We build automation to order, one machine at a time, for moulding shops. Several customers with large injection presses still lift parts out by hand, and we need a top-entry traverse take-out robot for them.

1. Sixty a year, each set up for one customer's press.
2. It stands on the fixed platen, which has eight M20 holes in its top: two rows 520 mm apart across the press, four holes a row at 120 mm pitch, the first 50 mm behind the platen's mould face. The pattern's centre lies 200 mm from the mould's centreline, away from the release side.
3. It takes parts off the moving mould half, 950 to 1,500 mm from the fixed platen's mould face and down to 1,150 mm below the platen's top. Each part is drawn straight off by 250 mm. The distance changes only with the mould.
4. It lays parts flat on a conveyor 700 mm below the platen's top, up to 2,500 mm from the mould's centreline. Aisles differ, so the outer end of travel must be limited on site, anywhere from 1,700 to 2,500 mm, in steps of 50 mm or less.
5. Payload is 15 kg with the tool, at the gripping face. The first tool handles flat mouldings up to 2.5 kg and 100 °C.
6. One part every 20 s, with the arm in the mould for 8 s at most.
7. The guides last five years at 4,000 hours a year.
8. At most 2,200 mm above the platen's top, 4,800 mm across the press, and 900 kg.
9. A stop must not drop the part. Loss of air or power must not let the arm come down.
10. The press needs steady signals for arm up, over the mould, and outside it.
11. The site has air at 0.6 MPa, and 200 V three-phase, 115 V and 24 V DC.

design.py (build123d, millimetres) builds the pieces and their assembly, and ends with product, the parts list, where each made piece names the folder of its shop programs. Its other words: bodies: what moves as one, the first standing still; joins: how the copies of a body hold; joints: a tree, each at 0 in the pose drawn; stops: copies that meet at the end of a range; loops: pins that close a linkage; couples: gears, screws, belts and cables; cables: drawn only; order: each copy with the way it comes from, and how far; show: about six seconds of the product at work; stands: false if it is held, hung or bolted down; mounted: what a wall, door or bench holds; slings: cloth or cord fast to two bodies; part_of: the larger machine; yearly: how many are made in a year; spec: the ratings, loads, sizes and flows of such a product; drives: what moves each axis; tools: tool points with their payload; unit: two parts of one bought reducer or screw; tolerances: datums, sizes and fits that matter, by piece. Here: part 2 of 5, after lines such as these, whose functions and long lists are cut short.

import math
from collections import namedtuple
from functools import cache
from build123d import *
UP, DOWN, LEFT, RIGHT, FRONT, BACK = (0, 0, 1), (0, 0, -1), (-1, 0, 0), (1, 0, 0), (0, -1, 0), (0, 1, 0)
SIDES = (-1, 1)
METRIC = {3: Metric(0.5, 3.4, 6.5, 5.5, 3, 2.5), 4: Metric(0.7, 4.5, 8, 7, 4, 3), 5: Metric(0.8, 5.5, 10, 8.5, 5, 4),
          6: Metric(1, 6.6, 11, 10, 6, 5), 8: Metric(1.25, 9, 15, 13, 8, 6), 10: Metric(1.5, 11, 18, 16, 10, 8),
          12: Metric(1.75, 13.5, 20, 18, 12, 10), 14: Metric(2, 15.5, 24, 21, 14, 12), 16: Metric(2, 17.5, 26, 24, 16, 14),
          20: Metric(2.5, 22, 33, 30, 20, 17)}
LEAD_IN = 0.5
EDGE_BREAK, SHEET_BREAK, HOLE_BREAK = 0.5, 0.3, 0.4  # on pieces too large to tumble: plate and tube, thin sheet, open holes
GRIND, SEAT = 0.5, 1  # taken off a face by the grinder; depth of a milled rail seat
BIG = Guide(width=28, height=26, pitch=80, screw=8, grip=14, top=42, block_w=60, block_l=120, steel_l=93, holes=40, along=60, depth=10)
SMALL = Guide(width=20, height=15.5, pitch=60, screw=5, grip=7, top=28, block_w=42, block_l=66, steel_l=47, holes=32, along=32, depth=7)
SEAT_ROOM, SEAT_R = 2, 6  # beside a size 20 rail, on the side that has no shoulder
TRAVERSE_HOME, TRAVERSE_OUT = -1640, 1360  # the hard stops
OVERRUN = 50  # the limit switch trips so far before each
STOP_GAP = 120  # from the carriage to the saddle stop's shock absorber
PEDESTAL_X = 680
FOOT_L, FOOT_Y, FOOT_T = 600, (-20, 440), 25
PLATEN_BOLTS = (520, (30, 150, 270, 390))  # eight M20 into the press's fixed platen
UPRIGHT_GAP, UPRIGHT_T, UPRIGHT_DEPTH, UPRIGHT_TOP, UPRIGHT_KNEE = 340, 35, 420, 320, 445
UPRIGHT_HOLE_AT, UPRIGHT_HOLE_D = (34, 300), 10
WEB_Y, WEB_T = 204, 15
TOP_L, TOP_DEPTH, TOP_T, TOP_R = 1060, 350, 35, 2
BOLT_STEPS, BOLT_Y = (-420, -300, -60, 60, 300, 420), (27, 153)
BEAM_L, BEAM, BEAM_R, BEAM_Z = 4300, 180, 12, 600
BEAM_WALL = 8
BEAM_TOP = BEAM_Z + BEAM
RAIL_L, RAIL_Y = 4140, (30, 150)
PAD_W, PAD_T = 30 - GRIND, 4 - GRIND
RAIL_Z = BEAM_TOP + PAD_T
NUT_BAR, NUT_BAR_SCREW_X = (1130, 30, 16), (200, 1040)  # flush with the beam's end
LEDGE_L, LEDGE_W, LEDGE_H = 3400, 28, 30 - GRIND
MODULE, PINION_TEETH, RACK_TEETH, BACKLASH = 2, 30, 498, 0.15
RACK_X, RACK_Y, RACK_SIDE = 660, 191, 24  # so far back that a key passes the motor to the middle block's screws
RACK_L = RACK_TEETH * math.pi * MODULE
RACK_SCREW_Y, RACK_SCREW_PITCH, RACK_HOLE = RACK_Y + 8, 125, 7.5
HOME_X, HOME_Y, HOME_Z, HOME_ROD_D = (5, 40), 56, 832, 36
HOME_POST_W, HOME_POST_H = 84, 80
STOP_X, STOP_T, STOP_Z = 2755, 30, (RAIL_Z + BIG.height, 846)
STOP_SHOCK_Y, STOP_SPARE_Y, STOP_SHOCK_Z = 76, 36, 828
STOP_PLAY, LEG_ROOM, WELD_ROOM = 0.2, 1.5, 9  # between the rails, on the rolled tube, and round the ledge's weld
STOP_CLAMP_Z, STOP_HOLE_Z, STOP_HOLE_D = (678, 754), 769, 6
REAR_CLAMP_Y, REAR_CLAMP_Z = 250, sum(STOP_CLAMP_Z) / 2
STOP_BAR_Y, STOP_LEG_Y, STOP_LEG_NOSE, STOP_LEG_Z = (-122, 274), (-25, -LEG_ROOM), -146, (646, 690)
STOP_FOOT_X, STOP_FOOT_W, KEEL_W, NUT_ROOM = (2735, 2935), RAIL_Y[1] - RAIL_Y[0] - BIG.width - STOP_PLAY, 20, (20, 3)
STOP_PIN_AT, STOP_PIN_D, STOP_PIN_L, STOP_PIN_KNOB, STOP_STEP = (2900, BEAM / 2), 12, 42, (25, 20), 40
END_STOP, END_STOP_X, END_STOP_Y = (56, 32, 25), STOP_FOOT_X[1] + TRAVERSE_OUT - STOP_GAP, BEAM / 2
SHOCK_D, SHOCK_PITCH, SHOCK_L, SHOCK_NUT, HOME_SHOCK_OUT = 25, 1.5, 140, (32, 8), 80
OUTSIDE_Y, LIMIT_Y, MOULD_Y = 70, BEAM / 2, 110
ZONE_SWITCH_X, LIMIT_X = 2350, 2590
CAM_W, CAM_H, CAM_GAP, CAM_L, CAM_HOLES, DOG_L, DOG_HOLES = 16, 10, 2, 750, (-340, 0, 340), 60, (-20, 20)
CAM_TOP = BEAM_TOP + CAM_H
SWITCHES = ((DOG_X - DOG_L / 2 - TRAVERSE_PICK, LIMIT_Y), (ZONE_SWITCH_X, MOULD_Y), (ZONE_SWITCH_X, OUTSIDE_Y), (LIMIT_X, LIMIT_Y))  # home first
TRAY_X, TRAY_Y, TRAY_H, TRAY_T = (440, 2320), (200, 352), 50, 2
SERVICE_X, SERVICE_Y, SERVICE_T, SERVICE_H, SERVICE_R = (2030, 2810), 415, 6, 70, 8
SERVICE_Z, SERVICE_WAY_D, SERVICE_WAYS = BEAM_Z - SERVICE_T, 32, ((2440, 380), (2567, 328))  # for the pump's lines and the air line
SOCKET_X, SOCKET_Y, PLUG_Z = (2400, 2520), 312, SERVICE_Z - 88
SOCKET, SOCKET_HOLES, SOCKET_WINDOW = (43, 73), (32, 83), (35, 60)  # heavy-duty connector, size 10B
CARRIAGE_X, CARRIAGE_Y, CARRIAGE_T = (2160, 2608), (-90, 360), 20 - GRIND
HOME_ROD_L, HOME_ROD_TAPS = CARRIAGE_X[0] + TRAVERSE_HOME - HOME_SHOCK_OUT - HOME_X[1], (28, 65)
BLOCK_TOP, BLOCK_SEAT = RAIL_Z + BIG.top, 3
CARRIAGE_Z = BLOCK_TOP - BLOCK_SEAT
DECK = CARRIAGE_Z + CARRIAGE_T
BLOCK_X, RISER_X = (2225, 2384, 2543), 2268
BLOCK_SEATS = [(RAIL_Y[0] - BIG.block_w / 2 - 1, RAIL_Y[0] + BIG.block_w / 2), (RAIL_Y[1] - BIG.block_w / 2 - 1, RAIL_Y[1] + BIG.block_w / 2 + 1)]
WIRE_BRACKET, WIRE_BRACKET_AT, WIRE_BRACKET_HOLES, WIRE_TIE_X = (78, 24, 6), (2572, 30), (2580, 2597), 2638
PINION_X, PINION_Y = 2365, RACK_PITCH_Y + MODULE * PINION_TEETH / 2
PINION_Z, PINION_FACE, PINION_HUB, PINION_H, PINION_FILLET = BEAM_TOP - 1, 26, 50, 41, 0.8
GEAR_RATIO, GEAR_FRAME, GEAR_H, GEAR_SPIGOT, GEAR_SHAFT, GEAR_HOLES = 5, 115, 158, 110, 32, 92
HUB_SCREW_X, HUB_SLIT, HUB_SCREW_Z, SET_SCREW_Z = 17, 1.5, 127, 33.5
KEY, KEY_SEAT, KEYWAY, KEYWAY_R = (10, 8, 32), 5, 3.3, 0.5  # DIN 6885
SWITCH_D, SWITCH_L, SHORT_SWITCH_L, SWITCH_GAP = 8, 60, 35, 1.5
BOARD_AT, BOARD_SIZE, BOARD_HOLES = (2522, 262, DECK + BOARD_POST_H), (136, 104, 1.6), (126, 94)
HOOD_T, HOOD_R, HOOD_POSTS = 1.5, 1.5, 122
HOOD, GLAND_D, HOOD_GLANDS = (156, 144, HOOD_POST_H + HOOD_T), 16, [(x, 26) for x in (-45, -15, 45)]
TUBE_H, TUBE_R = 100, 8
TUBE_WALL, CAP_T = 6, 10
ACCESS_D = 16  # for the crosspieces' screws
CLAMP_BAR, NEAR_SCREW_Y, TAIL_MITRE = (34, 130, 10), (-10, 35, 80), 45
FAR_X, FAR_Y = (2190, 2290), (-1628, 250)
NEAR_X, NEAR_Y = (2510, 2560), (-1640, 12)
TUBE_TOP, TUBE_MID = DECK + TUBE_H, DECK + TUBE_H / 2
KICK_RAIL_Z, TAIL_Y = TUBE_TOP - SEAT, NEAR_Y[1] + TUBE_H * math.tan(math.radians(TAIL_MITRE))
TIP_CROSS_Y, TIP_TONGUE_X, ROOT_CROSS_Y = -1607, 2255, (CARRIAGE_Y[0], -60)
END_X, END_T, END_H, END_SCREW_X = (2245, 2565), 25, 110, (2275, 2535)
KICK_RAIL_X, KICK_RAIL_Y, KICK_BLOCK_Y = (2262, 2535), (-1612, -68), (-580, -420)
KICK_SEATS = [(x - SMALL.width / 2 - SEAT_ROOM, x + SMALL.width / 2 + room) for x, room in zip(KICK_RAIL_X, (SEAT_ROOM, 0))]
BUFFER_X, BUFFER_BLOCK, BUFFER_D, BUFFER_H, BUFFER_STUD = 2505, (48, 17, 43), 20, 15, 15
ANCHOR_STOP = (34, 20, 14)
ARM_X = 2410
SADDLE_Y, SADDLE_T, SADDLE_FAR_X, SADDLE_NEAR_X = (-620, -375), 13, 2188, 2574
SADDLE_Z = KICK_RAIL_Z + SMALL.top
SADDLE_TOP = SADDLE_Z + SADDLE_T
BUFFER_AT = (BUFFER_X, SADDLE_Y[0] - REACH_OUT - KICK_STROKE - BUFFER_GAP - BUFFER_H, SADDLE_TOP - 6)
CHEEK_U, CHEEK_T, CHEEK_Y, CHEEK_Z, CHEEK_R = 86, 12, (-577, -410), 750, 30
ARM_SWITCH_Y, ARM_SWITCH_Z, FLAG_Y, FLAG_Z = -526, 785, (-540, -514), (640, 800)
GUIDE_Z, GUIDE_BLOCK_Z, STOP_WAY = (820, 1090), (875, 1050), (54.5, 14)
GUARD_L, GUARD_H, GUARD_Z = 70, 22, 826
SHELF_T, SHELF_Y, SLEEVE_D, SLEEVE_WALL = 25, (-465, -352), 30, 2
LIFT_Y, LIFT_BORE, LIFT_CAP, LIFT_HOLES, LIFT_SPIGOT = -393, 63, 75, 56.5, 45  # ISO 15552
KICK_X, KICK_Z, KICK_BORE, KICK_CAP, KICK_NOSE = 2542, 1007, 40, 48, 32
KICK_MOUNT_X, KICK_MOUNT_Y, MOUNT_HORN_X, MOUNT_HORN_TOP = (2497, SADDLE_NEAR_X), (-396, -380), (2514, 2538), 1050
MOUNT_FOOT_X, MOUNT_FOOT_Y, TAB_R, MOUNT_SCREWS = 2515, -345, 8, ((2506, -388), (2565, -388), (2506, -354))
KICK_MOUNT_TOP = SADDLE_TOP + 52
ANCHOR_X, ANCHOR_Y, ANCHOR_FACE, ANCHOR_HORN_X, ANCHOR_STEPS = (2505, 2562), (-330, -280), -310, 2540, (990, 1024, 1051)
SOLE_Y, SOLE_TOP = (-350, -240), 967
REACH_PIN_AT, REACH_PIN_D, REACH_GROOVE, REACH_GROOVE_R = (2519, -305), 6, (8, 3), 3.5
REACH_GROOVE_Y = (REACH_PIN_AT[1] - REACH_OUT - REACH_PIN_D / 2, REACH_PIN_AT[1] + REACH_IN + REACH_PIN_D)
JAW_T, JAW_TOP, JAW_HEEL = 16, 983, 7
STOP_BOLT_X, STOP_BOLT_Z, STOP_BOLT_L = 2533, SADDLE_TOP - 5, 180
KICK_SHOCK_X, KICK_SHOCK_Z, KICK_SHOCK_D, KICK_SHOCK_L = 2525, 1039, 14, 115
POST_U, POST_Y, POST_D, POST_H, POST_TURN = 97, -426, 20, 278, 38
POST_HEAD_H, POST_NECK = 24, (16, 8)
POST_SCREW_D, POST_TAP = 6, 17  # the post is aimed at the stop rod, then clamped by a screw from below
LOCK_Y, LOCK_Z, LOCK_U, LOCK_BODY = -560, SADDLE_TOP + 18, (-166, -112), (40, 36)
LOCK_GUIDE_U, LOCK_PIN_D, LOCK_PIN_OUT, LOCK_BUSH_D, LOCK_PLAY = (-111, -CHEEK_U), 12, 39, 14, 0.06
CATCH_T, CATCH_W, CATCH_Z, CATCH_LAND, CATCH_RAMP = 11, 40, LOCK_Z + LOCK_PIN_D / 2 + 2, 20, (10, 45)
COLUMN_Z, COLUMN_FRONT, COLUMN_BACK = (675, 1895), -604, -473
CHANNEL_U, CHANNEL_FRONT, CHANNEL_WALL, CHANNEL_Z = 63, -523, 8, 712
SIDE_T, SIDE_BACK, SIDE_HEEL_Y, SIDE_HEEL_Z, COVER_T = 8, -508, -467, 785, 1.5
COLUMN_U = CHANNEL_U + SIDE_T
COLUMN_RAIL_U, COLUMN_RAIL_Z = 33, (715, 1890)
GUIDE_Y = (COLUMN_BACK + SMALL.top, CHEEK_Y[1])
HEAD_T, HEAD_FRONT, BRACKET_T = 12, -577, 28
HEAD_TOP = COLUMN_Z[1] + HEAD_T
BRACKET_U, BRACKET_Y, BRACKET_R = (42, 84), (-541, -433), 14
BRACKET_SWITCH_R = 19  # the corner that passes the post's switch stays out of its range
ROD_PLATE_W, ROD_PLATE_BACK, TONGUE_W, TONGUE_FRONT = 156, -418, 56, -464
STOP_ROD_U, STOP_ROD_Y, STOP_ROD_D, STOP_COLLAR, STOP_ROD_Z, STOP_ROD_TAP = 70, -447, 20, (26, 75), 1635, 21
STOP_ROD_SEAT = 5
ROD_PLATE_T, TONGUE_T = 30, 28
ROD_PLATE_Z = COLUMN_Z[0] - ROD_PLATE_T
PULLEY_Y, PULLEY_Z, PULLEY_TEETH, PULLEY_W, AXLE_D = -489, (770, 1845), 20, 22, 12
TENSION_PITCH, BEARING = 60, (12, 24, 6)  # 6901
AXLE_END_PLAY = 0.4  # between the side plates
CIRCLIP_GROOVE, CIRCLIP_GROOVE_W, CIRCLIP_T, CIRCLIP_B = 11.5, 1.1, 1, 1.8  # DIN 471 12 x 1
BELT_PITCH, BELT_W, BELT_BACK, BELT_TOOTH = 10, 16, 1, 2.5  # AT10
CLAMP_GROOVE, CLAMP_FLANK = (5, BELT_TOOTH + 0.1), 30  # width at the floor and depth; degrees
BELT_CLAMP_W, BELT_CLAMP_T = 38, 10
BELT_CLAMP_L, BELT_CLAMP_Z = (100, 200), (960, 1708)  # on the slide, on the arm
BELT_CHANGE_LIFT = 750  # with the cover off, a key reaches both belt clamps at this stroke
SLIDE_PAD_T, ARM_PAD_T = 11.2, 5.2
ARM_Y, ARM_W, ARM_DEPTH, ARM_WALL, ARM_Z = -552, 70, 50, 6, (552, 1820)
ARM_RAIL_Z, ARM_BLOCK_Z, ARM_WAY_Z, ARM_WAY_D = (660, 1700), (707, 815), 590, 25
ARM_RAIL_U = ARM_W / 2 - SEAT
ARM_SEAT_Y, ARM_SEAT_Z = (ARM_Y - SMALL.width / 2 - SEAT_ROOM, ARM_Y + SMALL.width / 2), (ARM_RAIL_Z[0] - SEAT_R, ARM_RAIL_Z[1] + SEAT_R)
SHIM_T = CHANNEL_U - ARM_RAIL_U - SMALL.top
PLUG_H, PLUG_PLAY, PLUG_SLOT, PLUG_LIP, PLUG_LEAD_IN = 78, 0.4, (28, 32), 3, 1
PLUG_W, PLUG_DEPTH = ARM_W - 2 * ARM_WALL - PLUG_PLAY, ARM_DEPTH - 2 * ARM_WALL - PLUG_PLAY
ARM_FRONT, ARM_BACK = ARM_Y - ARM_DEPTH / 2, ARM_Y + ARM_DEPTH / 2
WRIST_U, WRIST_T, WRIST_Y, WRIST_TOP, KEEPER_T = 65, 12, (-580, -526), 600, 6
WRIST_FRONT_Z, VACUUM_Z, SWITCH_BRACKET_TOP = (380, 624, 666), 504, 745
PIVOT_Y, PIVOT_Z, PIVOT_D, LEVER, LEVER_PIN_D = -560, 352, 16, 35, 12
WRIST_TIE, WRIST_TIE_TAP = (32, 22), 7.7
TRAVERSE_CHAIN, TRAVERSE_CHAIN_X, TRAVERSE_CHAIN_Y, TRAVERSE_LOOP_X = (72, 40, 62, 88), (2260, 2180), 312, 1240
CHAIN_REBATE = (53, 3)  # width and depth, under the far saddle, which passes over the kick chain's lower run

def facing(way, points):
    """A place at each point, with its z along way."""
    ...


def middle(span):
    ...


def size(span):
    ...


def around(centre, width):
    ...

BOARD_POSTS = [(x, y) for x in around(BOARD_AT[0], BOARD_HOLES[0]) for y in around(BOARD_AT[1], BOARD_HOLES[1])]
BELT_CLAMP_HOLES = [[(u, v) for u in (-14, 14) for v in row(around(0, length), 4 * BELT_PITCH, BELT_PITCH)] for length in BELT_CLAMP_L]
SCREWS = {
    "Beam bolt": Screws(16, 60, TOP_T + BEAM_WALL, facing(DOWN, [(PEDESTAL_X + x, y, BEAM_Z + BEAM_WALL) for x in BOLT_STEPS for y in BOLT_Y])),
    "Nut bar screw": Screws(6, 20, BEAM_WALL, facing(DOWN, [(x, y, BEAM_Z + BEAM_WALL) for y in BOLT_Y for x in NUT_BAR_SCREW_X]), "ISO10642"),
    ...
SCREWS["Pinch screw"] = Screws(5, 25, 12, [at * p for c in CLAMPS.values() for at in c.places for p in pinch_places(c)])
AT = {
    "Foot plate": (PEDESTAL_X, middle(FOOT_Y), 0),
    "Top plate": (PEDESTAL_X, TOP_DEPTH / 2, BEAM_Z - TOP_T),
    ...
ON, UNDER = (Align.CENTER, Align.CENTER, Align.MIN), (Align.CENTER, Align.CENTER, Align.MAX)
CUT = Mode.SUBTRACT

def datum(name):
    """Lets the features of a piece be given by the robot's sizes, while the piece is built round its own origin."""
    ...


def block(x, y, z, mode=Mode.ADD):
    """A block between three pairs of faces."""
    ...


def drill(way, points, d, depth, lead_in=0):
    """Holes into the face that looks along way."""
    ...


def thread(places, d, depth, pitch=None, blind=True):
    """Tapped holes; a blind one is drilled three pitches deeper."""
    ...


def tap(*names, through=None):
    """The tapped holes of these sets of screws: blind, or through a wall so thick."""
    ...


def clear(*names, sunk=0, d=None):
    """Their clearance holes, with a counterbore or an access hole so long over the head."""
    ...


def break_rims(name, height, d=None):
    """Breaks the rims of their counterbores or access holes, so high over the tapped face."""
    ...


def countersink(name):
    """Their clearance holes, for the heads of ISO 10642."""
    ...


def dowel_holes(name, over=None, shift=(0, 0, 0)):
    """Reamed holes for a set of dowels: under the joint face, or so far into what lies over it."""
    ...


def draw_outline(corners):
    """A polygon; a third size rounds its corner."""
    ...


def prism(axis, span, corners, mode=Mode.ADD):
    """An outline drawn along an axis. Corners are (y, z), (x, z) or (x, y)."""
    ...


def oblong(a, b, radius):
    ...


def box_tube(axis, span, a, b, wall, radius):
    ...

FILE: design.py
def turned(profile, mode=Mode.ADD):
    """An outline of (radius, z), revolved about z."""
    with BuildPart() as body:
        with BuildSketch(Plane.XZ):
            add(draw_outline(profile))
        revolve(axis=Axis.Z)
    add(body.part, mode=mode)


def hexagon(flats, span, mode=Mode.ADD):
    with BuildPart() as body:
        with BuildSketch(Plane.XY.offset(span[0])):
            RegularPolygon(flats / 2, 6, major_radius=False)
        extrude(amount=size(span))
    add(body.part, mode=mode)


def bent(inside, outside):
    """The section of a bent sheet from its two faces."""
    return [*outside, *reversed(inside)]


def rims(piece, axis):
    """The edges round the two outermost faces along an axis: both sides of a plate, or both ends of a tube."""
    faces = piece.faces().filter_by(axis).group_by(axis)
    return (faces[0] + faces[-1]).edges()


# ---------------------------------------------------------------- pedestal and beam

def make_foot_plate():
    with BuildPart() as plate, datum("Foot plate"):
        prism("z", (0, FOOT_T), oblong(around(PEDESTAL_X, FOOT_L), FOOT_Y, 15))
        chamfer(rims(plate, Axis.Z), EDGE_BREAK)
        drill(UP, [(x, y, FOOT_T) for x in around(PEDESTAL_X, PLATEN_BOLTS[0]) for y in PLATEN_BOLTS[1]], METRIC[20].hole, FOOT_T, HOLE_BREAK)
    return plate.part


def make_upright():
    top = BEAM_Z - TOP_T - FOOT_T
    with BuildPart() as upright:
        with BuildSketch(Plane.YZ):
            Polygon((0, 0), (UPRIGHT_DEPTH, 0), (UPRIGHT_DEPTH, UPRIGHT_KNEE - FOOT_T), (UPRIGHT_TOP, top), (0, top), align=None)
        extrude(amount=UPRIGHT_T)
        chamfer(rims(upright, Axis.X), EDGE_BREAK)
        drill(LEFT, [(0, UPRIGHT_HOLE_AT[0], UPRIGHT_HOLE_AT[1] - FOOT_T)], UPRIGHT_HOLE_D, UPRIGHT_T)
    return upright.part


def make_web():
    with BuildPart() as web:
        Box(UPRIGHT_GAP, WEB_T, BEAM_Z - TOP_T - FOOT_T, align=(Align.CENTER, Align.MIN, Align.MIN))
    return web.part


def make_top_plate():
    with BuildPart() as plate, datum("Top plate"):
        prism("z", (BEAM_Z - TOP_T, BEAM_Z), oblong(around(PEDESTAL_X, TOP_L), (0, TOP_DEPTH), TOP_R))
        chamfer(rims(plate, Axis.Z), EDGE_BREAK)
        clear("Beam bolt")
        dowel_holes("Beam dowel")
        tap("Tray screw")
    return plate.part


def make_beam():
    with BuildPart() as beam, datum("Beam"):
        box_tube("x", (0, BEAM_L), (0, BEAM), (BEAM_Z, BEAM_TOP), BEAM_WALL, BEAM_R)
        chamfer(rims(beam, Axis.X), EDGE_BREAK)
        # the pedestal can stand at either end
        drill(DOWN, [(at + x, y, BEAM_Z) for at in (PEDESTAL_X, BEAM_L - PEDESTAL_X) for x in BOLT_STEPS for y in BOLT_Y],
              METRIC[16].hole, BEAM_WALL, HOLE_BREAK)
        countersink("Nut bar screw")
        dowel_holes("Beam dowel", BEAM_WALL)
        dowel_holes("Post dowel")
        drill(UP, [(STOP_PIN_AT[0] - STOP_GAP + x, STOP_PIN_AT[1], BEAM_TOP) for x in range(0, TRAVERSE_OUT + 1, STOP_STEP)],
              STOP_PIN_D, BEAM_WALL, HOLE_BREAK)
        tap("Traverse rail screw", through=PAD_T + BEAM_WALL)
        tap("Home post screw", "End stop screw", "Dog screw", "Service plate screw", "Lamp screw", through=BEAM_WALL)
    return beam.part


def make_rail_pad():  # ground on the welded beam with the rack's ledge, as no mill of the shop is long enough
    """The rail is set flush with the ground inner edge."""
    inner = RAIL_Y[0] + BIG.width / 2
    with BuildPart() as pad, datum("Rail pad"):
        block(around(BEAM_L / 2, RAIL_L), (inner - PAD_W, inner), (BEAM_TOP, RAIL_Z))
        tap("Traverse rail screw", through=PAD_T)
    return pad.part


def make_nut_bar():
    with BuildPart() as bar:
        Box(*NUT_BAR, align=(Align.MIN, Align.CENTER, Align.MIN))
        with datum("Nut bar"):
            tap("Beam bolt", "Nut bar screw", through=NUT_BAR[2])
    return bar.part


def make_rack_ledge():
    with BuildPart() as ledge, datum("Rack ledge"):
        block((RACK_X, RACK_X + LEDGE_L), (BEAM, BEAM + LEDGE_W), (BEAM_TOP - LEDGE_H, BEAM_TOP))
        chamfer([*rims(ledge, Axis.X), *ledge.edges().filter_by(Axis.X).group_by(Axis.Z)[-1]], EDGE_BREAK)
        tap("Rack screw")
    return ledge.part


def make_rack():
    pitch, flank = math.pi * MODULE, math.tan(math.radians(20))
    half = lambda rise: pitch / 4 + BACKLASH / 2 + rise * flank  # half a gap, so far over the pitch line
    gap = [(-half(MODULE), MODULE), (-half(-1.25 * MODULE), -1.25 * MODULE), (half(-1.25 * MODULE), -1.25 * MODULE), (half(MODULE), MODULE)]
    teeth = [((k + 0.5) * pitch + x, y) for k in range(RACK_TEETH) for x, y in gap]
    with BuildPart() as rack:
        extrude(Face(Wire.make_polygon([(0, MODULE - RACK_SIDE), (RACK_L, MODULE - RACK_SIDE), (RACK_L, MODULE), *reversed(teeth), (0, MODULE)])),
                RACK_SIDE, dir=UP, clean=False)
        with datum("Rack"):  # the holes are wide, so that the mesh can be set at each screw
            drill(DOWN, [p.position for p in SCREWS["Rack screw"].places], RACK_HOLE, RACK_SIDE)
    return rack.part


def make_home_post():
    with BuildPart() as post, datum("Home post"):
        block(HOME_X, around(HOME_Y, HOME_POST_W), (BEAM_TOP, BEAM_TOP + HOME_POST_H))
        clear("Home post screw", sunk=9)
        dowel_holes("Post dowel", 22)
        clear("Home rod screw")
    return post.part


def make_home_rod():
    with BuildPart() as rod:
        Cylinder(HOME_ROD_D / 2, HOME_ROD_L, align=ON)
        chamfer(rod.edges().filter_by(GeomType.CIRCLE), 1)
        thread(facing(DOWN, [(0, 0, 0)]), 16, HOME_ROD_TAPS[0])
        thread(facing(UP, [(0, 0, HOME_ROD_L)]), SHOCK_D, HOME_ROD_TAPS[1], SHOCK_PITCH)
    return rod.part


def make_end_stop():
    with BuildPart() as stop:
        Box(*END_STOP, align=(Align.MIN, Align.CENTER, Align.MIN))
        with datum("End stop"):
            clear("End stop screw", sunk=9)
    return stop.part


def cam_bar(name, length):
    with BuildPart() as bar:
        Box(length, CAM_W, CAM_H, align=ON)
        with datum(name):
            countersink("Dog screw")
    return bar.part


def make_switch_dog():  # the home switch passes it, and the limit switch stays on it up to the hard stop
    return cam_bar("Switch dog", DOG_L)


def make_zone_cam():  # one is as long as the zone over the mould, and three in a row as the zone outside it
    return cam_bar("Zone cam", CAM_L)


def make_stop_bar():
    x = (STOP_X + STOP_T, STOP_X + 2 * STOP_T)
    with BuildPart() as bar, datum("Stop bar"):
        block(x, STOP_BAR_Y, STOP_Z)
        chamfer(rims(bar, Axis.Y), EDGE_BREAK)
        clear("Stop leg screw", sunk=11)
        break_rims("Stop leg screw", STOP_T)
        thread(facing(RIGHT, [(x[1], STOP_SHOCK_Y, STOP_SHOCK_Z)]), SHOCK_D, STOP_T, SHOCK_PITCH, blind=False)
        thread(facing(RIGHT, [(x[1], STOP_SPARE_Y, STOP_SHOCK_Z)]), 16, STOP_T, blind=False)  # spare seat for a stop bolt
    return bar.part


def make_stop_foot():  # welded under the stop bar; it is guided between the rails, and its keel runs on as the limit switch's cam
    keel, top, nut = around(LIMIT_Y, KEEL_W), STOP_Z[0], STOP_X + 2 * STOP_T
    with BuildPart() as foot, datum("Stop foot"):
        block(STOP_FOOT_X, around(BEAM / 2, STOP_FOOT_W), (CAM_TOP + CAM_GAP, top))
        block(STOP_FOOT_X, keel, (BEAM_TOP + 1, top))
        block((LIMIT_X + STOP_GAP - OVERRUN, STOP_FOOT_X[0]), keel, (BEAM_TOP + 1, CAM_TOP))
        block((nut, nut + NUT_ROOM[0]), (0, BEAM), (top - NUT_ROOM[1], top), CUT)  # the shock absorber's nut turns in this
        drill(UP, [AT["Stop pin"]], STOP_PIN_D, top - BEAM_TOP)
    return foot.part


def make_stop_pin():  # drops through the foot into the beam, and takes the carriage's blow
    with BuildPart() as pin:
        Cylinder(STOP_PIN_KNOB[0] / 2, STOP_PIN_KNOB[1], align=ON)
        Cylinder(STOP_PIN_D / 2 - STOP_PLAY / 2, STOP_PIN_L, align=UNDER)
        ends = pin.edges().filter_by(GeomType.CIRCLE).sort_by(Axis.Z)
        chamfer([ends[0], ends[-1]], 1)
    return pin.part


def make_front_stop_leg():
    (outer, inner), (low, high) = STOP_LEG_Y, STOP_Z
    with BuildPart() as leg, datum("Front stop leg"):
        prism("x", (STOP_X, STOP_X + STOP_T),
              [(outer, STOP_LEG_Z[0]), (inner, STOP_LEG_Z[0]), (inner, high), (STOP_LEG_NOSE, high), (STOP_LEG_NOSE, low), (outer, low, 10)])
        tap("Stop leg screw", through=STOP_T)
        thread(facing(FRONT, [(STOP_X + STOP_T / 2, outer, z) for z in STOP_CLAMP_Z]), 16, size(STOP_LEG_Y), blind=False)
        drill(FRONT, [(STOP_X + STOP_T / 2, outer, STOP_HOLE_Z)], STOP_HOLE_D, size(STOP_LEG_Y))
    return leg.part


def make_rear_stop_leg():  # reaches round the rack and under its ledge, clear of the weld; its screw faces those of the front leg
    toe, sole, inner, outer = BEAM_TOP - LEDGE_H - LEG_ROOM, STOP_LEG_Z[1], RACK_Y + RACK_SIDE + 6, STOP_BAR_Y[1]
    face = BEAM + LEG_ROOM
    with BuildPart() as leg, datum("Rear stop leg"):
        prism("x", (STOP_X, STOP_X + STOP_T),
              [(face, sole), (REAR_CLAMP_Y, sole, 10), (REAR_CLAMP_Y, toe, 20), (outer, STOP_Z[0]), (outer, STOP_Z[1]), (inner, STOP_Z[1]),
               (inner, toe, 10), (face + WELD_ROOM, toe), (face, toe - WELD_ROOM)])
        tap("Stop leg screw", through=STOP_T)
        thread(facing(BACK, [(STOP_X + STOP_T / 2, REAR_CLAMP_Y, REAR_CLAMP_Z)]), 16, REAR_CLAMP_Y - face, blind=False)
    return leg.part


def make_tray():
    (a, b), t, top = TRAY_Y, TRAY_T, BEAM_Z + TRAY_H
    with BuildPart() as tray, datum("Tray"):
        prism("x", TRAY_X, bent([(a + t, top), (a + t, BEAM_Z + t, t), (b - t, BEAM_Z + t, t), (b - t, top)],
                                [(a, top), (a, BEAM_Z, 2 * t), (b, BEAM_Z, 2 * t), (b, top)]))
        chamfer([*rims(tray, Axis.X), *tray.edges().filter_by(Axis.X).group_by(Axis.Z)[-1]], SHEET_BREAK)
        clear("Tray screw", "Tray chain screw")
        drill(DOWN, [p.position + (0, 0, SERVICE_T) for p in SCREWS["Pump screw"].places], 8, t)  # for the tips of the pump's screws
    return tray.part


def make_service_plate():
    t, top = SERVICE_T, BEAM_Z + SERVICE_H
    with BuildPart() as plate, datum("Service plate"):
        prism("x", SERVICE_X, bent([(BEAM + t, top), (BEAM + t, BEAM_Z, SERVICE_R), (SERVICE_Y, BEAM_Z)],
                                   [(BEAM, top), (BEAM, SERVICE_Z, SERVICE_R + t), (SERVICE_Y, SERVICE_Z)]))
        lengthwise = plate.edges().filter_by(Axis.X)
        chamfer([*rims(plate, Axis.X), *lengthwise.group_by(Axis.Y)[-1], *lengthwise.group_by(Axis.Z)[-1]], EDGE_BREAK)
        clear("Service plate screw")
        tap("Tray screw", "Tray chain screw", "Pump screw", "Tank screw", "Filter screw", "Dump valve screw", "Socket screw", "Earth screw", through=t)
        for x in SOCKET_X:
            prism("z", (SERVICE_Z, BEAM_Z), oblong(around(x, SOCKET_WINDOW[0]), around(SOCKET_Y, SOCKET_WINDOW[1]), 3), CUT)
        drill(UP, [(x, y, BEAM_Z) for x, y in SERVICE_WAYS], SERVICE_WAY_D, t)
    return plate.part


# ---------------------------------------------------------------- carriage and kick frame

def make_carriage_plate():
    with BuildPart() as plate, datum("Carriage plate"):
        prism("z", (CARRIAGE_Z, DECK), oblong(CARRIAGE_X, CARRIAGE_Y, 5))
        for seat in BLOCK_SEATS:  # the front blocks lie against their seat's rear shoulder
            block(CARRIAGE_X, seat, (CARRIAGE_Z, BLOCK_TOP), CUT)
        # the lines rise here from the traverse chain
        prism("z", (CARRIAGE_Z, DECK), oblong(around(RISER_X - 4, 56), around(TRAVERSE_CHAIN_Y, 64), 12), CUT)
        chamfer(rims(plate, Axis.Z), EDGE_BREAK)
        drill(UP, [(PINION_X, PINION_Y, DECK)], GEAR_SPIGOT, CARRIAGE_T, LEAD_IN)
        clear("Carriage screw", sunk=9)
        break_rims("Carriage screw", DECK - BLOCK_TOP)
        clear("Gearbox screw")
        tap("Far tube screw", "Near tube screw", "Carriage chain screw", through=CARRIAGE_T)
        tap("Wire bracket screw")
        dowel_holes("Frame dowel")
        thread(facing(UP, [(x, y, DECK) for x, y in SWITCHES]), SWITCH_D, CARRIAGE_T, blind=False)
        thread(facing(UP, [(x, y, DECK) for x, y in BOARD_POSTS]), 3, 8)
        thread(facing(UP, [(BOARD_AT[0], y, DECK) for y in around(BOARD_AT[1], HOOD_POSTS)]), 4, 9)
    return plate.part


def make_wire_bracket():  # the limit switch's spare cable is tied to it
    with BuildPart() as bracket:
        Box(*WIRE_BRACKET, align=(Align.MIN, Align.CENTER, Align.MIN))
        with datum("Wire bracket"):
            clear("Wire bracket screw")
            drill(DOWN, [(WIRE_TIE_X, WIRE_BRACKET_AT[1], DECK)], 8, WIRE_BRACKET[2])
    return bracket.part


def make_pinion():
    radius, angle = MODULE * PINION_TEETH / 2, math.radians(20)
    base, root, tip = radius * math.cos(angle), radius - 1.25 * MODULE, radius + MODULE
    involute = lambda a: math.tan(a) - a
    half = lambda r: (math.pi * MODULE / 4 - BACKLASH / 2) / radius + involute(angle) - involute(math.acos(min(base / r, 1)))
    polar = lambda r, a: (r * math.cos(a), r * math.sin(a))
    radii = [base + (tip - base) * (k / 5) ** 1.5 for k in range(6)]
    step = 2 * math.pi / PINION_TEETH
    with BuildLine() as tooth:
        for s in SIDES:
            Line(polar(root, s * half(base)), polar(base, s * half(base)))
            Spline(*[polar(r, s * half(r)) for r in radii])
        ThreePointArc(polar(tip, -half(tip)), polar(tip, 0), polar(tip, half(tip)))
        ThreePointArc(polar(root, half(base)), polar(root, step / 2), polar(root, step - half(base)))
    outline = Face(Wire([edge.rotate(Axis.Z, math.degrees(k * step)) for k in range(PINION_TEETH) for edge in tooth.edges()]))
    with BuildPart() as pinion:
        extrude(outline, PINION_FACE, dir=UP)
        Cylinder(PINION_HUB / 2, PINION_H, align=ON)
        fillet(pinion.edges().filter_by(lambda e: e.is_closed).sort_by(Axis.Z)[0], PINION_FILLET)
        drill(UP, [(0, 0, PINION_H)], GEAR_SHAFT, PINION_H, LEAD_IN)
        prism("z", (0, PINION_H), oblong((0, GEAR_SHAFT / 2 + KEYWAY), around(0, KEY[0]), KEYWAY_R), CUT)  # keyway to DIN 6885
        thread(facing(RIGHT, [(PINION_HUB / 2, 0, SET_SCREW_Z)]), 6, 8, blind=False)
    return pinion.part


def kick_seat(k):
    """The milled seat of a kick rail, open at the tube's tip."""
    return KICK_SEATS[k], (NEAR_Y[0] - 2 * SEAT_R, KICK_RAIL_Y[1] + SEAT_R), (KICK_RAIL_Z, TUBE_TOP)


def recess(axis, spans, radius):
    """A milled hollow between three pairs of faces, with round corners about an axis."""
    k = "xyz".index(axis)
    prism(axis, spans[k], oblong(*spans[:k], *spans[k + 1:], radius), CUT)


REACH_GROOVE_BOX = (around(REACH_PIN_AT[0], REACH_GROOVE[0]), REACH_GROOVE_Y, (TUBE_TOP - REACH_GROOVE[1], TUBE_TOP))


def make_far_tube():
    with BuildPart() as tube, datum("Far tube"):
        box_tube("y", FAR_Y, FAR_X, (DECK, TUBE_TOP), TUBE_WALL, TUBE_R)
        chamfer(rims(tube, Axis.Y), EDGE_BREAK)
        recess("z", kick_seat(0), SEAT_R)
        clear("Far tube screw", sunk=TUBE_H)
        dowel_holes("Frame dowel", TUBE_WALL)
        clear("Far cross screw", sunk=size(FAR_X), d=ACCESS_D)
        break_rims("Far tube screw", TUBE_H)
        break_rims("Far cross screw", size(FAR_X), ACCESS_D)
        tap("Kick rail screw", "Frame chain screw", through=TUBE_WALL)
    return tube.part

TAIL = Pos(middle(NEAR_X), middle((NEAR_Y[1], TAIL_Y)), TUBE_MID) * Rot(TAIL_MITRE - 90, 0, 0)


def tail_edges():
    """The edges of the near tube's mitre that are broken, in its plane, each with the metal on its left."""
    u, v, slant = size(NEAR_X) / 2, TUBE_H / 2, 1 / math.cos(math.radians(TAIL_MITRE))
    sides = [((s * x, -s * y), (s * x, s * y)) for x, y in ((u, v - TUBE_R), (u - TUBE_WALL, TUBE_R - v)) for s in SIDES]
    lips = [((u - TUBE_R, y), (TUBE_R - u, y)) for y in (v, TUBE_WALL - v)]
    return [[Vector(x, y * slant) for x, y in edge] for edge in sides + lips]


def make_near_tube():
    with BuildPart() as tube, datum("Near tube"):
        box_tube("y", (NEAR_Y[0], TAIL_Y), NEAR_X, (DECK, TUBE_TOP), TUBE_WALL, TUBE_R)
        prism("x", NEAR_X, [(TAIL_Y, DECK), (TAIL_Y, TUBE_TOP), (NEAR_Y[1], TUBE_TOP)], CUT)  # the mitred tail
        for a, b in tail_edges():
            with Locations(TAIL * Plane(a, x_dir=UP, z_dir=b - a).location):
                Box(math.sqrt(2) * EDGE_BREAK, math.sqrt(2) * EDGE_BREAK, (b - a).length, rotation=(0, 0, 45), align=ON, mode=CUT)
        recess("z", kick_seat(1), SEAT_R)
        recess("z", REACH_GROOVE_BOX, REACH_GROOVE_R)  # its front end stops the anchor's pin
        clear("Near tube screw", sunk=TUBE_H)
        dowel_holes("Frame dowel", TUBE_WALL)
        clear("Near cross screw", sunk=size(NEAR_X), d=ACCESS_D)
        break_rims("Near tube screw", TUBE_H)
        break_rims("Near cross screw", size(NEAR_X), ACCESS_D)
        tap("Kick rail screw", "Anchor stop screw", through=TUBE_WALL)
    return tube.part


def make_clamp_bar():  # spreads the pull of three screws over the near tube's floor
    with BuildPart() as bar:
        Box(*CLAMP_BAR, align=ON)
        with datum("Clamp bar"):
            clear("Near tube screw")
    return bar.part


def tube_cap(name, x, y, screws):
    with BuildPart() as cap, datum(name):
        prism("y", (y, y + CAP_T), oblong(around(middle(x), size(x) - 2 * TUBE_WALL), around(TUBE_MID, TUBE_H - 2 * TUBE_WALL), 5))
        tap(screws, through=CAP_T)
    return cap.part


def make_far_tube_cap():
    return tube_cap("Far tube cap", FAR_X, FAR_Y[0], "Far end screw")


def make_near_tube_cap():
    return tube_cap("Near tube cap", NEAR_X, NEAR_Y[0], "Near end screw")


def make_root_crosspiece():
    with BuildPart() as bar, datum("Root crosspiece"):
        block((FAR_X[1], NEAR_X[0]), ROOT_CROSS_Y, (DECK, TUBE_TOP))
        tap("Near cross screw", "Far cross screw")
    return bar.part


def make_tip_crosspiece():
    with BuildPart() as bar, datum("Tip crosspiece"):
        block((FAR_X[1], NEAR_X[0]), (NEAR_Y[0], TIP_CROSS_Y), (DECK, TUBE_TOP))
        block((TIP_TONGUE_X, FAR_X[1]), (NEAR_Y[0], FAR_Y[0]), (DECK, TUBE_TOP))  # lies over the far tube's end
        tap("Near cross screw", "Buffer block screw")
        clear("Far end screw")
    return bar.part


def make_end_plate():
    with BuildPart() as plate, datum("End plate"):
        block(END_X, (NEAR_Y[0] - END_T, NEAR_Y[0]), around(TUBE_MID, END_H))
        chamfer(rims(plate, Axis.X), EDGE_BREAK)
        clear("Near end screw", "Far end screw", sunk=11)
        break_rims("Near end screw", END_T)
        break_rims("Far end screw", END_T + FAR_Y[0] - NEAR_Y[0])
    return plate.part


def make_buffer_block():
    with BuildPart() as stop:
        Box(*BUFFER_BLOCK, align=ON)
        with datum("Buffer block"):
            clear("Buffer block screw", sunk=8)
            thread(facing(BACK, [BUFFER_AT]), 6, BUFFER_BLOCK[1], blind=False)
    return stop.part


def make_anchor_stop():
    with BuildPart() as stop:
        Box(*ANCHOR_STOP, align=(Align.CENTER, Align.MIN, Align.MIN))
        with datum("Anchor stop"):
            clear("Anchor stop screw", sunk=6)
    return stop.part


def make_io_board():
    with BuildPart() as board:
        Box(*BOARD_SIZE, align=ON)
        with GridLocations(*BOARD_HOLES, 2, 2):
            Hole(1.6)
    return board.part


def make_board_hood():
    (length, width, height), t, r = HOOD, HOOD_T, HOOD_R
    arch = lambda w: bent([(t - w / 2, 0), (t - w / 2, height - t, r), (w / 2 - t, height - t, r), (w / 2 - t, 0)],
                          [(-w / 2, 0), (-w / 2, height, r + t), (w / 2, height, r + t), (w / 2, 0)])
    with BuildPart() as hood:
        prism("x", around(0, length - 2 * (r + t)), arch(width))
        prism("y", around(0, width - 2 * (r + t)), arch(length))
        drill(UP, [(0, y, height) for y in around(0, HOOD_POSTS)], METRIC[4].hole, t)
        drill(FRONT, [(x, -width / 2, z) for x, z in HOOD_GLANDS], GLAND_D + 0.4, t)
    return hood.part


# ---------------------------------------------------------------- kick slide

def make_anchor():
    left, right = around(KICK_RAIL_X[1], SMALL.width)
    low, over, head = TUBE_TOP + 2, KICK_RAIL_Z + SMALL.height, (ANCHOR_FACE, ANCHOR_Y[1])
    with BuildPart() as anchor, datum("Anchor"):
        block((ANCHOR_X[0], left), ANCHOR_Y, (low, over))  # fixed jaw
        block((ANCHOR_X[0], right - 1), SOLE_Y, (over, SOLE_TOP))  # lies on the rail, so that the kick can't rock the jaws
        block((ANCHOR_X[0], right), ANCHOR_Y, (over, JAW_TOP + 1))
        block((right - 1, right), ANCHOR_Y, (over, JAW_TOP - JAW_HEEL), CUT)  # leaves a heel that the loose jaw rocks on
        block(ANCHOR_X, ANCHOR_Y, (JAW_TOP + 1, ANCHOR_STEPS[0]))
        block(ANCHOR_X, head, ANCHOR_STEPS[:2])
        block((ANCHOR_X[0], ANCHOR_HORN_X), head, ANCHOR_STEPS[1:])
        tap("Jaw screw")
        dowel_holes("Reach pin")
        thread(facing(FRONT, [(KICK_X, ANCHOR_FACE, KICK_Z), (KICK_SHOCK_X, ANCHOR_FACE, KICK_SHOCK_Z)]), KICK_SHOCK_D, size(head), blind=False)
        thread(facing(FRONT, [(STOP_BOLT_X, ANCHOR_Y[0], STOP_BOLT_Z)]), 10, size(ANCHOR_Y), blind=False)
    return anchor.part


def make_anchor_jaw():
    x = AT["Anchor jaw"][0]
    with BuildPart() as jaw, datum("Anchor jaw"):
        block((x, x + JAW_T), ANCHOR_Y, (TUBE_TOP + 2, JAW_TOP))
        clear("Jaw screw", sunk=JAW_T)
    return jaw.part


def make_far_saddle():
    with BuildPart() as saddle, datum("Far saddle"):
        block((SADDLE_FAR_X, ARM_X - CHEEK_U), SADDLE_Y, (SADDLE_Z, SADDLE_TOP))
        block((SADDLE_FAR_X, SADDLE_FAR_X + CHAIN_REBATE[0]), SADDLE_Y, (SADDLE_Z, SADDLE_Z + CHAIN_REBATE[1]), CUT)
        clear("Saddle screw", sunk=7)
        clear("Cheek top screw")
        tap("Lock screw", "Lock guide screw", "Valve screw", "Slide chain screw", "Chain foot screw", through=SADDLE_T)
    return saddle.part


def make_near_saddle():
    with BuildPart() as saddle, datum("Near saddle"):
        prism("z", (SADDLE_Z, SADDLE_TOP),  # with a tab under the kick mount's foot
              [(ARM_X + CHEEK_U, SADDLE_Y[0]), (SADDLE_NEAR_X, SADDLE_Y[0]), (SADDLE_NEAR_X, SADDLE_Y[1]), (MOUNT_FOOT_X, SADDLE_Y[1], TAB_R),
               (MOUNT_FOOT_X, MOUNT_FOOT_Y), (ARM_X + CHEEK_U, MOUNT_FOOT_Y)])
        clear("Saddle screw", "Post screw", sunk=7)
        clear("Cheek top screw")
        tap("Kick mount screw", through=SADDLE_T)
    return saddle.part


def cheek(name, side):
    x = sorted(ARM_X + side * u for u in (CHEEK_U, CHEEK_U + CHEEK_T))
    with BuildPart() as plate, datum(name):
        prism("x", x, [(CHEEK_Y[0], CHEEK_Z, CHEEK_R), (CHEEK_Y[1], CHEEK_Z), (CHEEK_Y[1], SADDLE_Z), (CHEEK_Y[0], SADDLE_Z)])
        tap("Cheek top screw", "Hose guard screw")
        clear("Cheek screw", sunk=7)
        dowel_holes("Cheek dowel", CHEEK_T)
        thread(facing(RIGHT, [(ARM_X - CHEEK_U, ARM_SWITCH_Y, ARM_SWITCH_Z)]), SWITCH_D, CHEEK_T, blind=False)  # in the far cheek only
    return plate.part


def make_near_cheek():
    return cheek("Near cheek", 1)


def make_far_cheek():
    return cheek("Far cheek", -1)


def make_hose_guard():  # fends loose lines off the near tube
    with BuildPart() as guard:
        Box(CHEEK_T, GUARD_L, GUARD_H, align=(Align.CENTER, Align.MIN, Align.CENTER))
        with datum("Hose guard"):
            clear("Hose guard screw")
    return guard.part


def make_guide_plate():
    with BuildPart() as plate, datum("Guide plate"):
        block(around(ARM_X, 2 * CHEEK_U), GUIDE_Y, GUIDE_Z)
        block(around(ARM_X, LIFT_CAP + 3), (GUIDE_Y[0] + 13, GUIDE_Y[1]), GUIDE_Z, CUT)  # the lift cylinder stands in this
        for s in SIDES:  # ways for the stop rod and the shock absorbers
            block((ARM_X + s * STOP_WAY[0], ARM_X + s * CHEEK_U), (GUIDE_Y[0], GUIDE_Y[0] + STOP_WAY[1]), GUIDE_Z, CUT)
        clear("Guide inner screw", sunk=6)
        tap("Slide clamp screw", through=size(GUIDE_Y))
        clear("Guide outer screw")
        tap("Cheek screw", "Shelf screw")
        dowel_holes("Cheek dowel")
    return plate.part


def make_cylinder_shelf():
    (front, back), top = SHELF_Y, GUIDE_Z[0]
    half = [(46, back, 8), (46, GUIDE_Y[1], 8), (CHEEK_U, GUIDE_Y[1]), (CHEEK_U, front), (52, front), (52, GUIDE_Y[0], 8)]
    with BuildPart() as shelf, datum("Cylinder shelf"):
        prism("z", (top - SHELF_T, top), [(ARM_X + u, *rest) for u, *rest in half] + [(ARM_X - u, *rest) for u, *rest in reversed(half)])
        drill(UP, [(ARM_X, LIFT_Y, top)], LIFT_SPIGOT, SHELF_T, LEAD_IN)
        clear("Shelf screw", "Lift cylinder screw")
        thread(facing(UP, [(x, STOP_ROD_Y, top) for x in around(ARM_X, 2 * STOP_ROD_U)]), SHOCK_D, SHELF_T, SHOCK_PITCH, blind=False)
    return shelf.part


def make_shock_sleeve():  # brings the shock absorber's lock nut down below the cheek, where a spanner turns it
    with BuildPart() as sleeve:
        Cylinder(SLEEVE_D / 2, GUIDE_Z[0] - SHELF_T - CHEEK_Z, align=ON)
        Hole(SLEEVE_D / 2 - SLEEVE_WALL)
    return sleeve.part


def make_kick_mount():
    with BuildPart() as mount, datum("Kick mount"):
        block(KICK_MOUNT_X, KICK_MOUNT_Y, (SADDLE_TOP, KICK_MOUNT_TOP))
        block((KICK_MOUNT_X[0], MOUNT_FOOT_X), (KICK_MOUNT_Y[1], MOUNT_FOOT_Y), (SADDLE_TOP, KICK_MOUNT_TOP))  # foot against tipping
        block(MOUNT_HORN_X, KICK_MOUNT_Y, (KICK_MOUNT_TOP, MOUNT_HORN_TOP))
        drill(FRONT, [(KICK_X, KICK_MOUNT_Y[0], KICK_Z)], KICK_NOSE + 0.3, size(KICK_MOUNT_Y), LEAD_IN)
        thread(facing(FRONT, [(KICK_SHOCK_X, KICK_MOUNT_Y[0], KICK_SHOCK_Z)]), 10, size(KICK_MOUNT_Y), blind=False)
        clear("Kick mount screw")
    return mount.part


def make_lock_guide():  # takes the column's weight off the lock cylinder's nose
    x = [ARM_X + u for u in LOCK_GUIDE_U]
    with BuildPart() as guide, datum("Lock guide"):
        block(x, around(LOCK_Y, LOCK_BODY[0]), around(LOCK_Z, LOCK_BODY[1]))
        drill(LEFT, [(x[0], LOCK_Y, LOCK_Z)], LOCK_BUSH_D, size(x), LEAD_IN)
        clear("Lock guide screw")
    return guide.part


def make_switch_post():
    neck = (POST_H - POST_HEAD_H - POST_NECK[1], POST_H - POST_HEAD_H)  # for a cable tie
    with BuildPart() as post:
        Cylinder(POST_D / 2, POST_H, align=ON)
        chamfer(post.edges().filter_by(GeomType.CIRCLE).sort_by(Axis.Z)[-1], 1)
        turned([(POST_NECK[0] / 2, neck[0]), (POST_D, neck[0]), (POST_D, neck[1]), (POST_NECK[0] / 2, neck[1])], CUT)
        thread(facing(DOWN, [(0, 0, 0)]), POST_SCREW_D, POST_TAP)
        thread(facing(RIGHT, [(POST_D / 2, 0, POST_H - POST_HEAD_H / 2)]), SWITCH_D, POST_D, blind=False)
    return post.part


def belt_clamp(k, hole):
    (width, depth), across = CLAMP_GROOVE, around(0, BELT_CLAMP_W)
    mouth = width / 2 + depth * math.tan(math.radians(CLAMP_FLANK))
    with BuildPart() as clamp:
        Box(BELT_CLAMP_W, BELT_CLAMP_L[k], BELT_CLAMP_T, align=UNDER)
        with GridLocations(1, BELT_PITCH, 1, BELT_CLAMP_L[k] // BELT_PITCH):
            prism("x", across, [(-mouth, 0), (-width / 2, -depth), (width / 2, -depth), (mouth, 0)], CUT)
        with Locations(*BELT_CLAMP_HOLES[k]):
            Hole(hole / 2)
    return clamp.part


def make_slide_belt_clamp():
    return belt_clamp(0, METRIC[5].hole)


def make_arm_belt_clamp():  # tapped; the belt's two ends meet in its middle, each held by ten teeth
    return belt_clamp(1, 5)


def belt_pad(k, thickness):
    with BuildPart() as pad:
        Box(BELT_CLAMP_W, BELT_CLAMP_L[k], thickness, align=ON)
        with Locations(*BELT_CLAMP_HOLES[k]):
            Hole(METRIC[5].hole / 2)
    return pad.part


def make_slide_belt_pad():
    return belt_pad(0, SLIDE_PAD_T)


def make_arm_belt_pad():
    return belt_pad(1, ARM_PAD_T)


# ---------------------------------------------------------------- column

def make_column_channel():
    span, web = (CHANNEL_Z, COLUMN_Z[1]), (COLUMN_BACK - CHANNEL_WALL, COLUMN_BACK + SEAT)
    with BuildPart() as channel, datum("Column channel"):
        block(around(ARM_X, 2 * CHANNEL_U), (CHANNEL_FRONT, COLUMN_BACK), span)
        block(around(ARM_X, 2 * (CHANNEL_U - CHANNEL_WALL)), (CHANNEL_FRONT, COLUMN_BACK - CHANNEL_WALL), span, CUT)
        block(around(ARM_X, 2 * COLUMN_RAIL_U - SMALL.width), web, span)  # left standing between the milled seats, as the rails' shoulder
        for z in PULLEY_Z:  # the belt passes through the web round each pulley
            prism("y", web, oblong(around(ARM_X, PULLEY_W + 6), around(z, 84), 7), CUT)
        prism("x", around(ARM_X, 2 * CHANNEL_U), oblong(around(PULLEY_Y, AXLE_D + 0.2), around(PULLEY_Z[1], AXLE_D + 12), 5), CUT)  # take-up slots
        chamfer(rims(channel, Axis.X).filter_by_position(Axis.Z, *around(PULLEY_Z[1] - CHANNEL_Z, 3 * AXLE_D)), EDGE_BREAK)
        for s in SIDES:
            drill((s, 0, 0), [(ARM_X + s * CHANNEL_U, PULLEY_Y, PULLEY_Z[0])], AXLE_D + 0.1, CHANNEL_WALL, HOLE_BREAK)
        tap("Column rail screw", "Side plate screw", through=CHANNEL_WALL)
        tap("Head screw", "Foot web screw")
        # a key reaches the slide's belt clamp through these
        drill(BACK, [(ARM_X + u, web[1], BELT_CLAMP_Z[0] + lift + v) for lift in (0, BELT_CHANGE_LIFT) for u, v in BELT_CLAMP_HOLES[0]], 11,
              size(web))
    return channel.part


def make_side_plate():
    (low, high), x = COLUMN_Z, ARM_X + CHANNEL_U
    with BuildPart() as plate, datum("Side plate"):
        prism("x", (x, x + SIDE_T),
              [(COLUMN_FRONT, low), (SIDE_HEEL_Y, low), (SIDE_HEEL_Y, SIDE_HEEL_Z), (SIDE_BACK, SIDE_HEEL_Z, 10), (SIDE_BACK, high),
               (COLUMN_FRONT, high)])
        chamfer(rims(plate, Axis.X), EDGE_BREAK)
        clear("Side plate screw", "Arm block screw", "Foot block screw")
        tap("Cover screw")
        # the catch goes on the left-hand plate
        thread([Pos(CHANNEL_U + COLUMN_U, 0, 0) * p for p in SCREWS["Catch screw"].places], 6, SIDE_T, blind=False)
        dowel_holes("Catch dowel", shift=(CHANNEL_U + COLUMN_U, 0, 0))
    return plate.part


def make_block_shim():  # ground to the gap that is measured between the arm's blocks and the side plate
    with BuildPart() as shim:
        Box(SHIM_T, SMALL.block_w, size(ARM_BLOCK_Z) + SMALL.steel_l, align=(Align.MIN, Align.CENTER, Align.CENTER))
        with datum("Block shim"):
            clear("Arm block screw")
    return shim.part


def make_column_cover():
    with BuildPart() as cover, datum("Column cover"):
        block(around(ARM_X, 2 * COLUMN_U), (COLUMN_FRONT - COVER_T, COLUMN_FRONT), COLUMN_Z)
        chamfer(rims(cover, Axis.Y), SHEET_BREAK)
        clear("Cover screw")
    return cover.part


def make_column_head():
    with BuildPart() as head, datum("Column head"):
        block(around(ARM_X, 2 * COLUMN_U), (HEAD_FRONT, COLUMN_BACK), (COLUMN_Z[1], HEAD_TOP))
        clear("Head screw", sunk=6)
        clear("Tension screw")
        tap("Stop bracket screw", "Chain head screw", through=HEAD_T)
        tap("Head chain screw")
        dowel_holes("Bracket dowel")
    return head.part


def make_stop_bracket():
    (left, right), (front, back) = [ARM_X + u for u in BRACKET_U], BRACKET_Y
    with BuildPart() as bracket, datum("Stop bracket"):
        prism("z", (HEAD_TOP, HEAD_TOP + BRACKET_T),
              [(left, front, BRACKET_R), (right, front, BRACKET_R), (right, back, BRACKET_SWITCH_R), (left, back, BRACKET_R)])
        clear("Stop bracket screw", "Stop rod screw", sunk=11)
        drill(DOWN, [AT["Stop bracket"]], STOP_ROD_D + 0.1, STOP_ROD_SEAT)  # pilots the rod
        dowel_holes("Bracket dowel", 12)
    return bracket.part


def make_stop_rod():
    length = HEAD_TOP + STOP_ROD_SEAT - STOP_ROD_Z
    with BuildPart() as rod:
        Cylinder(STOP_ROD_D / 2, length, align=ON)
        Cylinder(STOP_COLLAR[0] / 2, STOP_COLLAR[1], align=ON)
        chamfer(rod.edges().filter_by(GeomType.CIRCLE).sort_by(Axis.Z)[0], 1)
        chamfer(rod.edges().filter_by(GeomType.CIRCLE).sort_by(Axis.Z)[-1], LEAD_IN)
        thread(facing(UP, [(0, 0, length)]), 10, STOP_ROD_TAP)
    return rod.part


def make_foot_block():
    with BuildPart() as foot, datum("Foot block"):
        block(around(ARM_X, 2 * CHANNEL_U), (SIDE_BACK, SIDE_HEEL_Y), (COLUMN_Z[0], CHANNEL_Z))
        tap("Foot block screw", "Rod plate screw")
        clear("Foot web screw", sunk=CHANNEL_Z - COLUMN_Z[0])
    return foot.part


def make_rod_plate():
    with BuildPart() as plate, datum("Rod plate"):
        prism("z", (ROD_PLATE_Z, COLUMN_Z[0]), oblong(around(ARM_X, ROD_PLATE_W), (SIDE_BACK, ROD_PLATE_BACK), 10))
        clear("Rod plate screw", sunk=9)
        tap("Tongue screw")
    return plate.part


def make_rod_tongue():
    (left, right), front, back = around(ARM_X, TONGUE_W), TONGUE_FRONT, LIFT_Y + 24
    with BuildPart() as tongue, datum("Rod tongue"):
        prism("z", (ROD_PLATE_Z - TONGUE_T, ROD_PLATE_Z), [(left, front, 8), (right, front, 8), (right, back, 20), (left, back, 20)])
        clear("Tongue screw", sunk=9)
        thread(facing(UP, [AT["Rod tongue"]]), 16, TONGUE_T, blind=False)
    return tongue.part


def make_lock_catch():  # its ramp pushes the pin back as the column comes up, and the pin springs in under it
    x, (rise, run), land = ARM_X - COLUMN_U, CATCH_RAMP, CATCH_Z + CATCH_LAND
    with BuildPart() as catch, datum("Lock catch"):
        prism("y", around(LOCK_Y, CATCH_W),
              [(x, CATCH_Z), (x, land + run), (x - CATCH_T + rise, land + run), (x - CATCH_T, land), (x - CATCH_T, CATCH_Z)])
        clear("Catch screw", sunk=CATCH_T)
        dowel_holes("Catch dowel", 7)
    return catch.part


def grooved_pin(d, length, root, grooves):
    with BuildPart() as pin:
        Cylinder(d / 2, length)
        chamfer(pin.edges().filter_by(GeomType.CIRCLE), LEAD_IN)
        for z in grooves:
            turned([(root / 2, z[0]), (d, z[0]), (d, z[1]), (root / 2, z[1])], CUT)
    return pin.part


def make_pulley_axle():
    grooves = [(s * PULLEY_W / 2, s * (PULLEY_W / 2 + CIRCLIP_GROOVE_W)) for s in SIDES]
    with BuildPart() as axle:
        add(grooved_pin(AXLE_D, 2 * CHANNEL_U - AXLE_END_PLAY, CIRCLIP_GROOVE, grooves))
        thread(facing(RIGHT, [(AXLE_D / 2, 0, z) for z in around(0, TENSION_PITCH)]), 5, AXLE_D, blind=False)
    return axle.part


# ---------------------------------------------------------------- arm, wrist and tool

def arm_seat(side):
    return sorted(ARM_X + side * u for u in (ARM_RAIL_U, ARM_W / 2)), ARM_SEAT_Y, ARM_SEAT_Z


def make_arm_tube():
    with BuildPart() as tube, datum("Arm tube"):
        block(around(ARM_X, ARM_W), (ARM_FRONT, ARM_BACK), ARM_Z)
        block(around(ARM_X, ARM_W - 2 * ARM_WALL), around(ARM_Y, ARM_DEPTH - 2 * ARM_WALL), ARM_Z, CUT)
        for s in SIDES:
            recess("x", arm_seat(s), SEAT_R)
        tap("Arm rail screw", "Arm chain screw", through=ARM_WALL)
        clear("Wrist front screw", "Wrist side screw")
        countersink("Plug screw")
        clear("Arm clamp screw", sunk=ARM_DEPTH)
        drill(BACK, [(ARM_X, ARM_BACK, ARM_WAY_Z)], ARM_WAY_D, ARM_WALL)  # the lines come out here
    return tube.part


def make_arm_plug():  # gives the wrist's screws their thread; the lines pass in its slot
    with BuildPart() as plug:
        block(around(0, PLUG_W), (0, PLUG_DEPTH), (0, PLUG_H))
        chamfer(plug.edges().group_by(Axis.Z)[-1], PLUG_LEAD_IN)
        block(around(0, ARM_W), (0, PLUG_DEPTH), (-PLUG_LIP, 0))  # stops on the tube's end
        block(around(0, PLUG_SLOT[0]), (PLUG_DEPTH - PLUG_SLOT[1], PLUG_DEPTH), (-PLUG_LIP, PLUG_H), CUT)
        with datum("Arm plug"):
            tap("Wrist front screw", "Plug screw")
            tap("Wrist side screw", through=PLUG_W / 2)
    return plug.part


def make_wrist_front():
    low, shoulder, high = WRIST_FRONT_Z
    half = [(WRIST_U, low), (WRIST_U, shoulder), (37, shoulder, 6), (37, high)]
    with BuildPart() as plate, datum("Wrist front"):
        prism("y", (ARM_FRONT - WRIST_T, ARM_FRONT), [(ARM_X + u, *rest) for u, *rest in half] + [(ARM_X - u, *rest) for u, *rest in reversed(half)])
        clear("Wrist front screw", "Trunnion screw")
        thread(SCREWS["Wrist tie screw"].places, 5, WRIST_TIE_TAP)
    return plate.part


def make_wrist_tie():  # holds the two sides in line at the pivot, and takes the cylinder's thrust back to the front plate
    with BuildPart() as tie:
        Box(2 * WRIST_U, *WRIST_TIE, align=(Align.CENTER, Align.MIN, Align.CENTER))
        with datum("Wrist tie"):
            clear("Wrist tie screw", sunk=WRIST_TIE[0])
            tap("Keeper screw")
            dowel_holes("Wrist dowel")
    return tie.part


def wrist_outline(top):
    """The rear corner is cut away for the flap's stop lug."""
    return [(WRIST_Y[0], PIVOT_Z - 18), (PIVOT_Y + 14, PIVOT_Z - 18), (WRIST_Y[1], PIVOT_Z + 2), (WRIST_Y[1], top), (WRIST_Y[0], top)]


def make_wrist_side():
    x = ARM_X + WRIST_U
    with BuildPart() as plate, datum("Wrist side"):
        prism("x", (x, x + WRIST_T), wrist_outline(WRIST_TOP))
        drill(RIGHT, [(x + WRIST_T, PIVOT_Y, PIVOT_Z)], PIVOT_D, WRIST_T, LEAD_IN)
        clear("Wrist side screw", "Keeper screw")
        for shift in (0, 2 * WRIST_U + WRIST_T):  # a lead-in from each face, as the piece serves on either side
            dowel_holes("Wrist dowel", WRIST_T, (shift, 0, 0))
        thread([Pos(2 * WRIST_U + WRIST_T, 0, 0) * p for p in SCREWS["Vacuum switch screw"].places], 5, WRIST_T, blind=False)
    return plate.part


def make_wrist_spacer():
    with BuildPart() as spacer, datum("Wrist spacer"):
        block((ARM_X + ARM_W / 2, ARM_X + WRIST_U), (ARM_FRONT, ARM_BACK), (ARM_Z[0], WRIST_TOP))
        clear("Wrist side screw")
    return spacer.part


def make_keeper_plate():
    x = AT["Keeper plate"][0]
    with BuildPart() as plate, datum("Keeper plate"):
        prism("x", (x, x + KEEPER_T), wrist_outline(420))
        clear("Keeper screw", "Pivot screw")
    return plate.part


def make_switch_bracket():  # its flag stands before the switch in the far cheek while the arm is up
    x, _, z = AT["Switch bracket"]
    with BuildPart() as bracket, datum("Switch bracket"):
        prism("x", (x - KEEPER_T, x),
              [(WRIST_Y[0], z - 50), (WRIST_Y[1], z - 50), (WRIST_Y[1], WRIST_TOP + 20), (FLAG_Y[1], FLAG_Z[0]), (FLAG_Y[1], FLAG_Z[1]),
               (FLAG_Y[0], FLAG_Z[1]), (WRIST_Y[0], SWITCH_BRACKET_TOP), (COLUMN_FRONT, SWITCH_BRACKET_TOP), (COLUMN_FRONT, z + 40)])
        chamfer(rims(bracket, Axis.X), EDGE_BREAK)
        clear("Vacuum switch screw")
        clear("Wrist side screw", sunk=KEEPER_T, d=12)
    return bracket.part
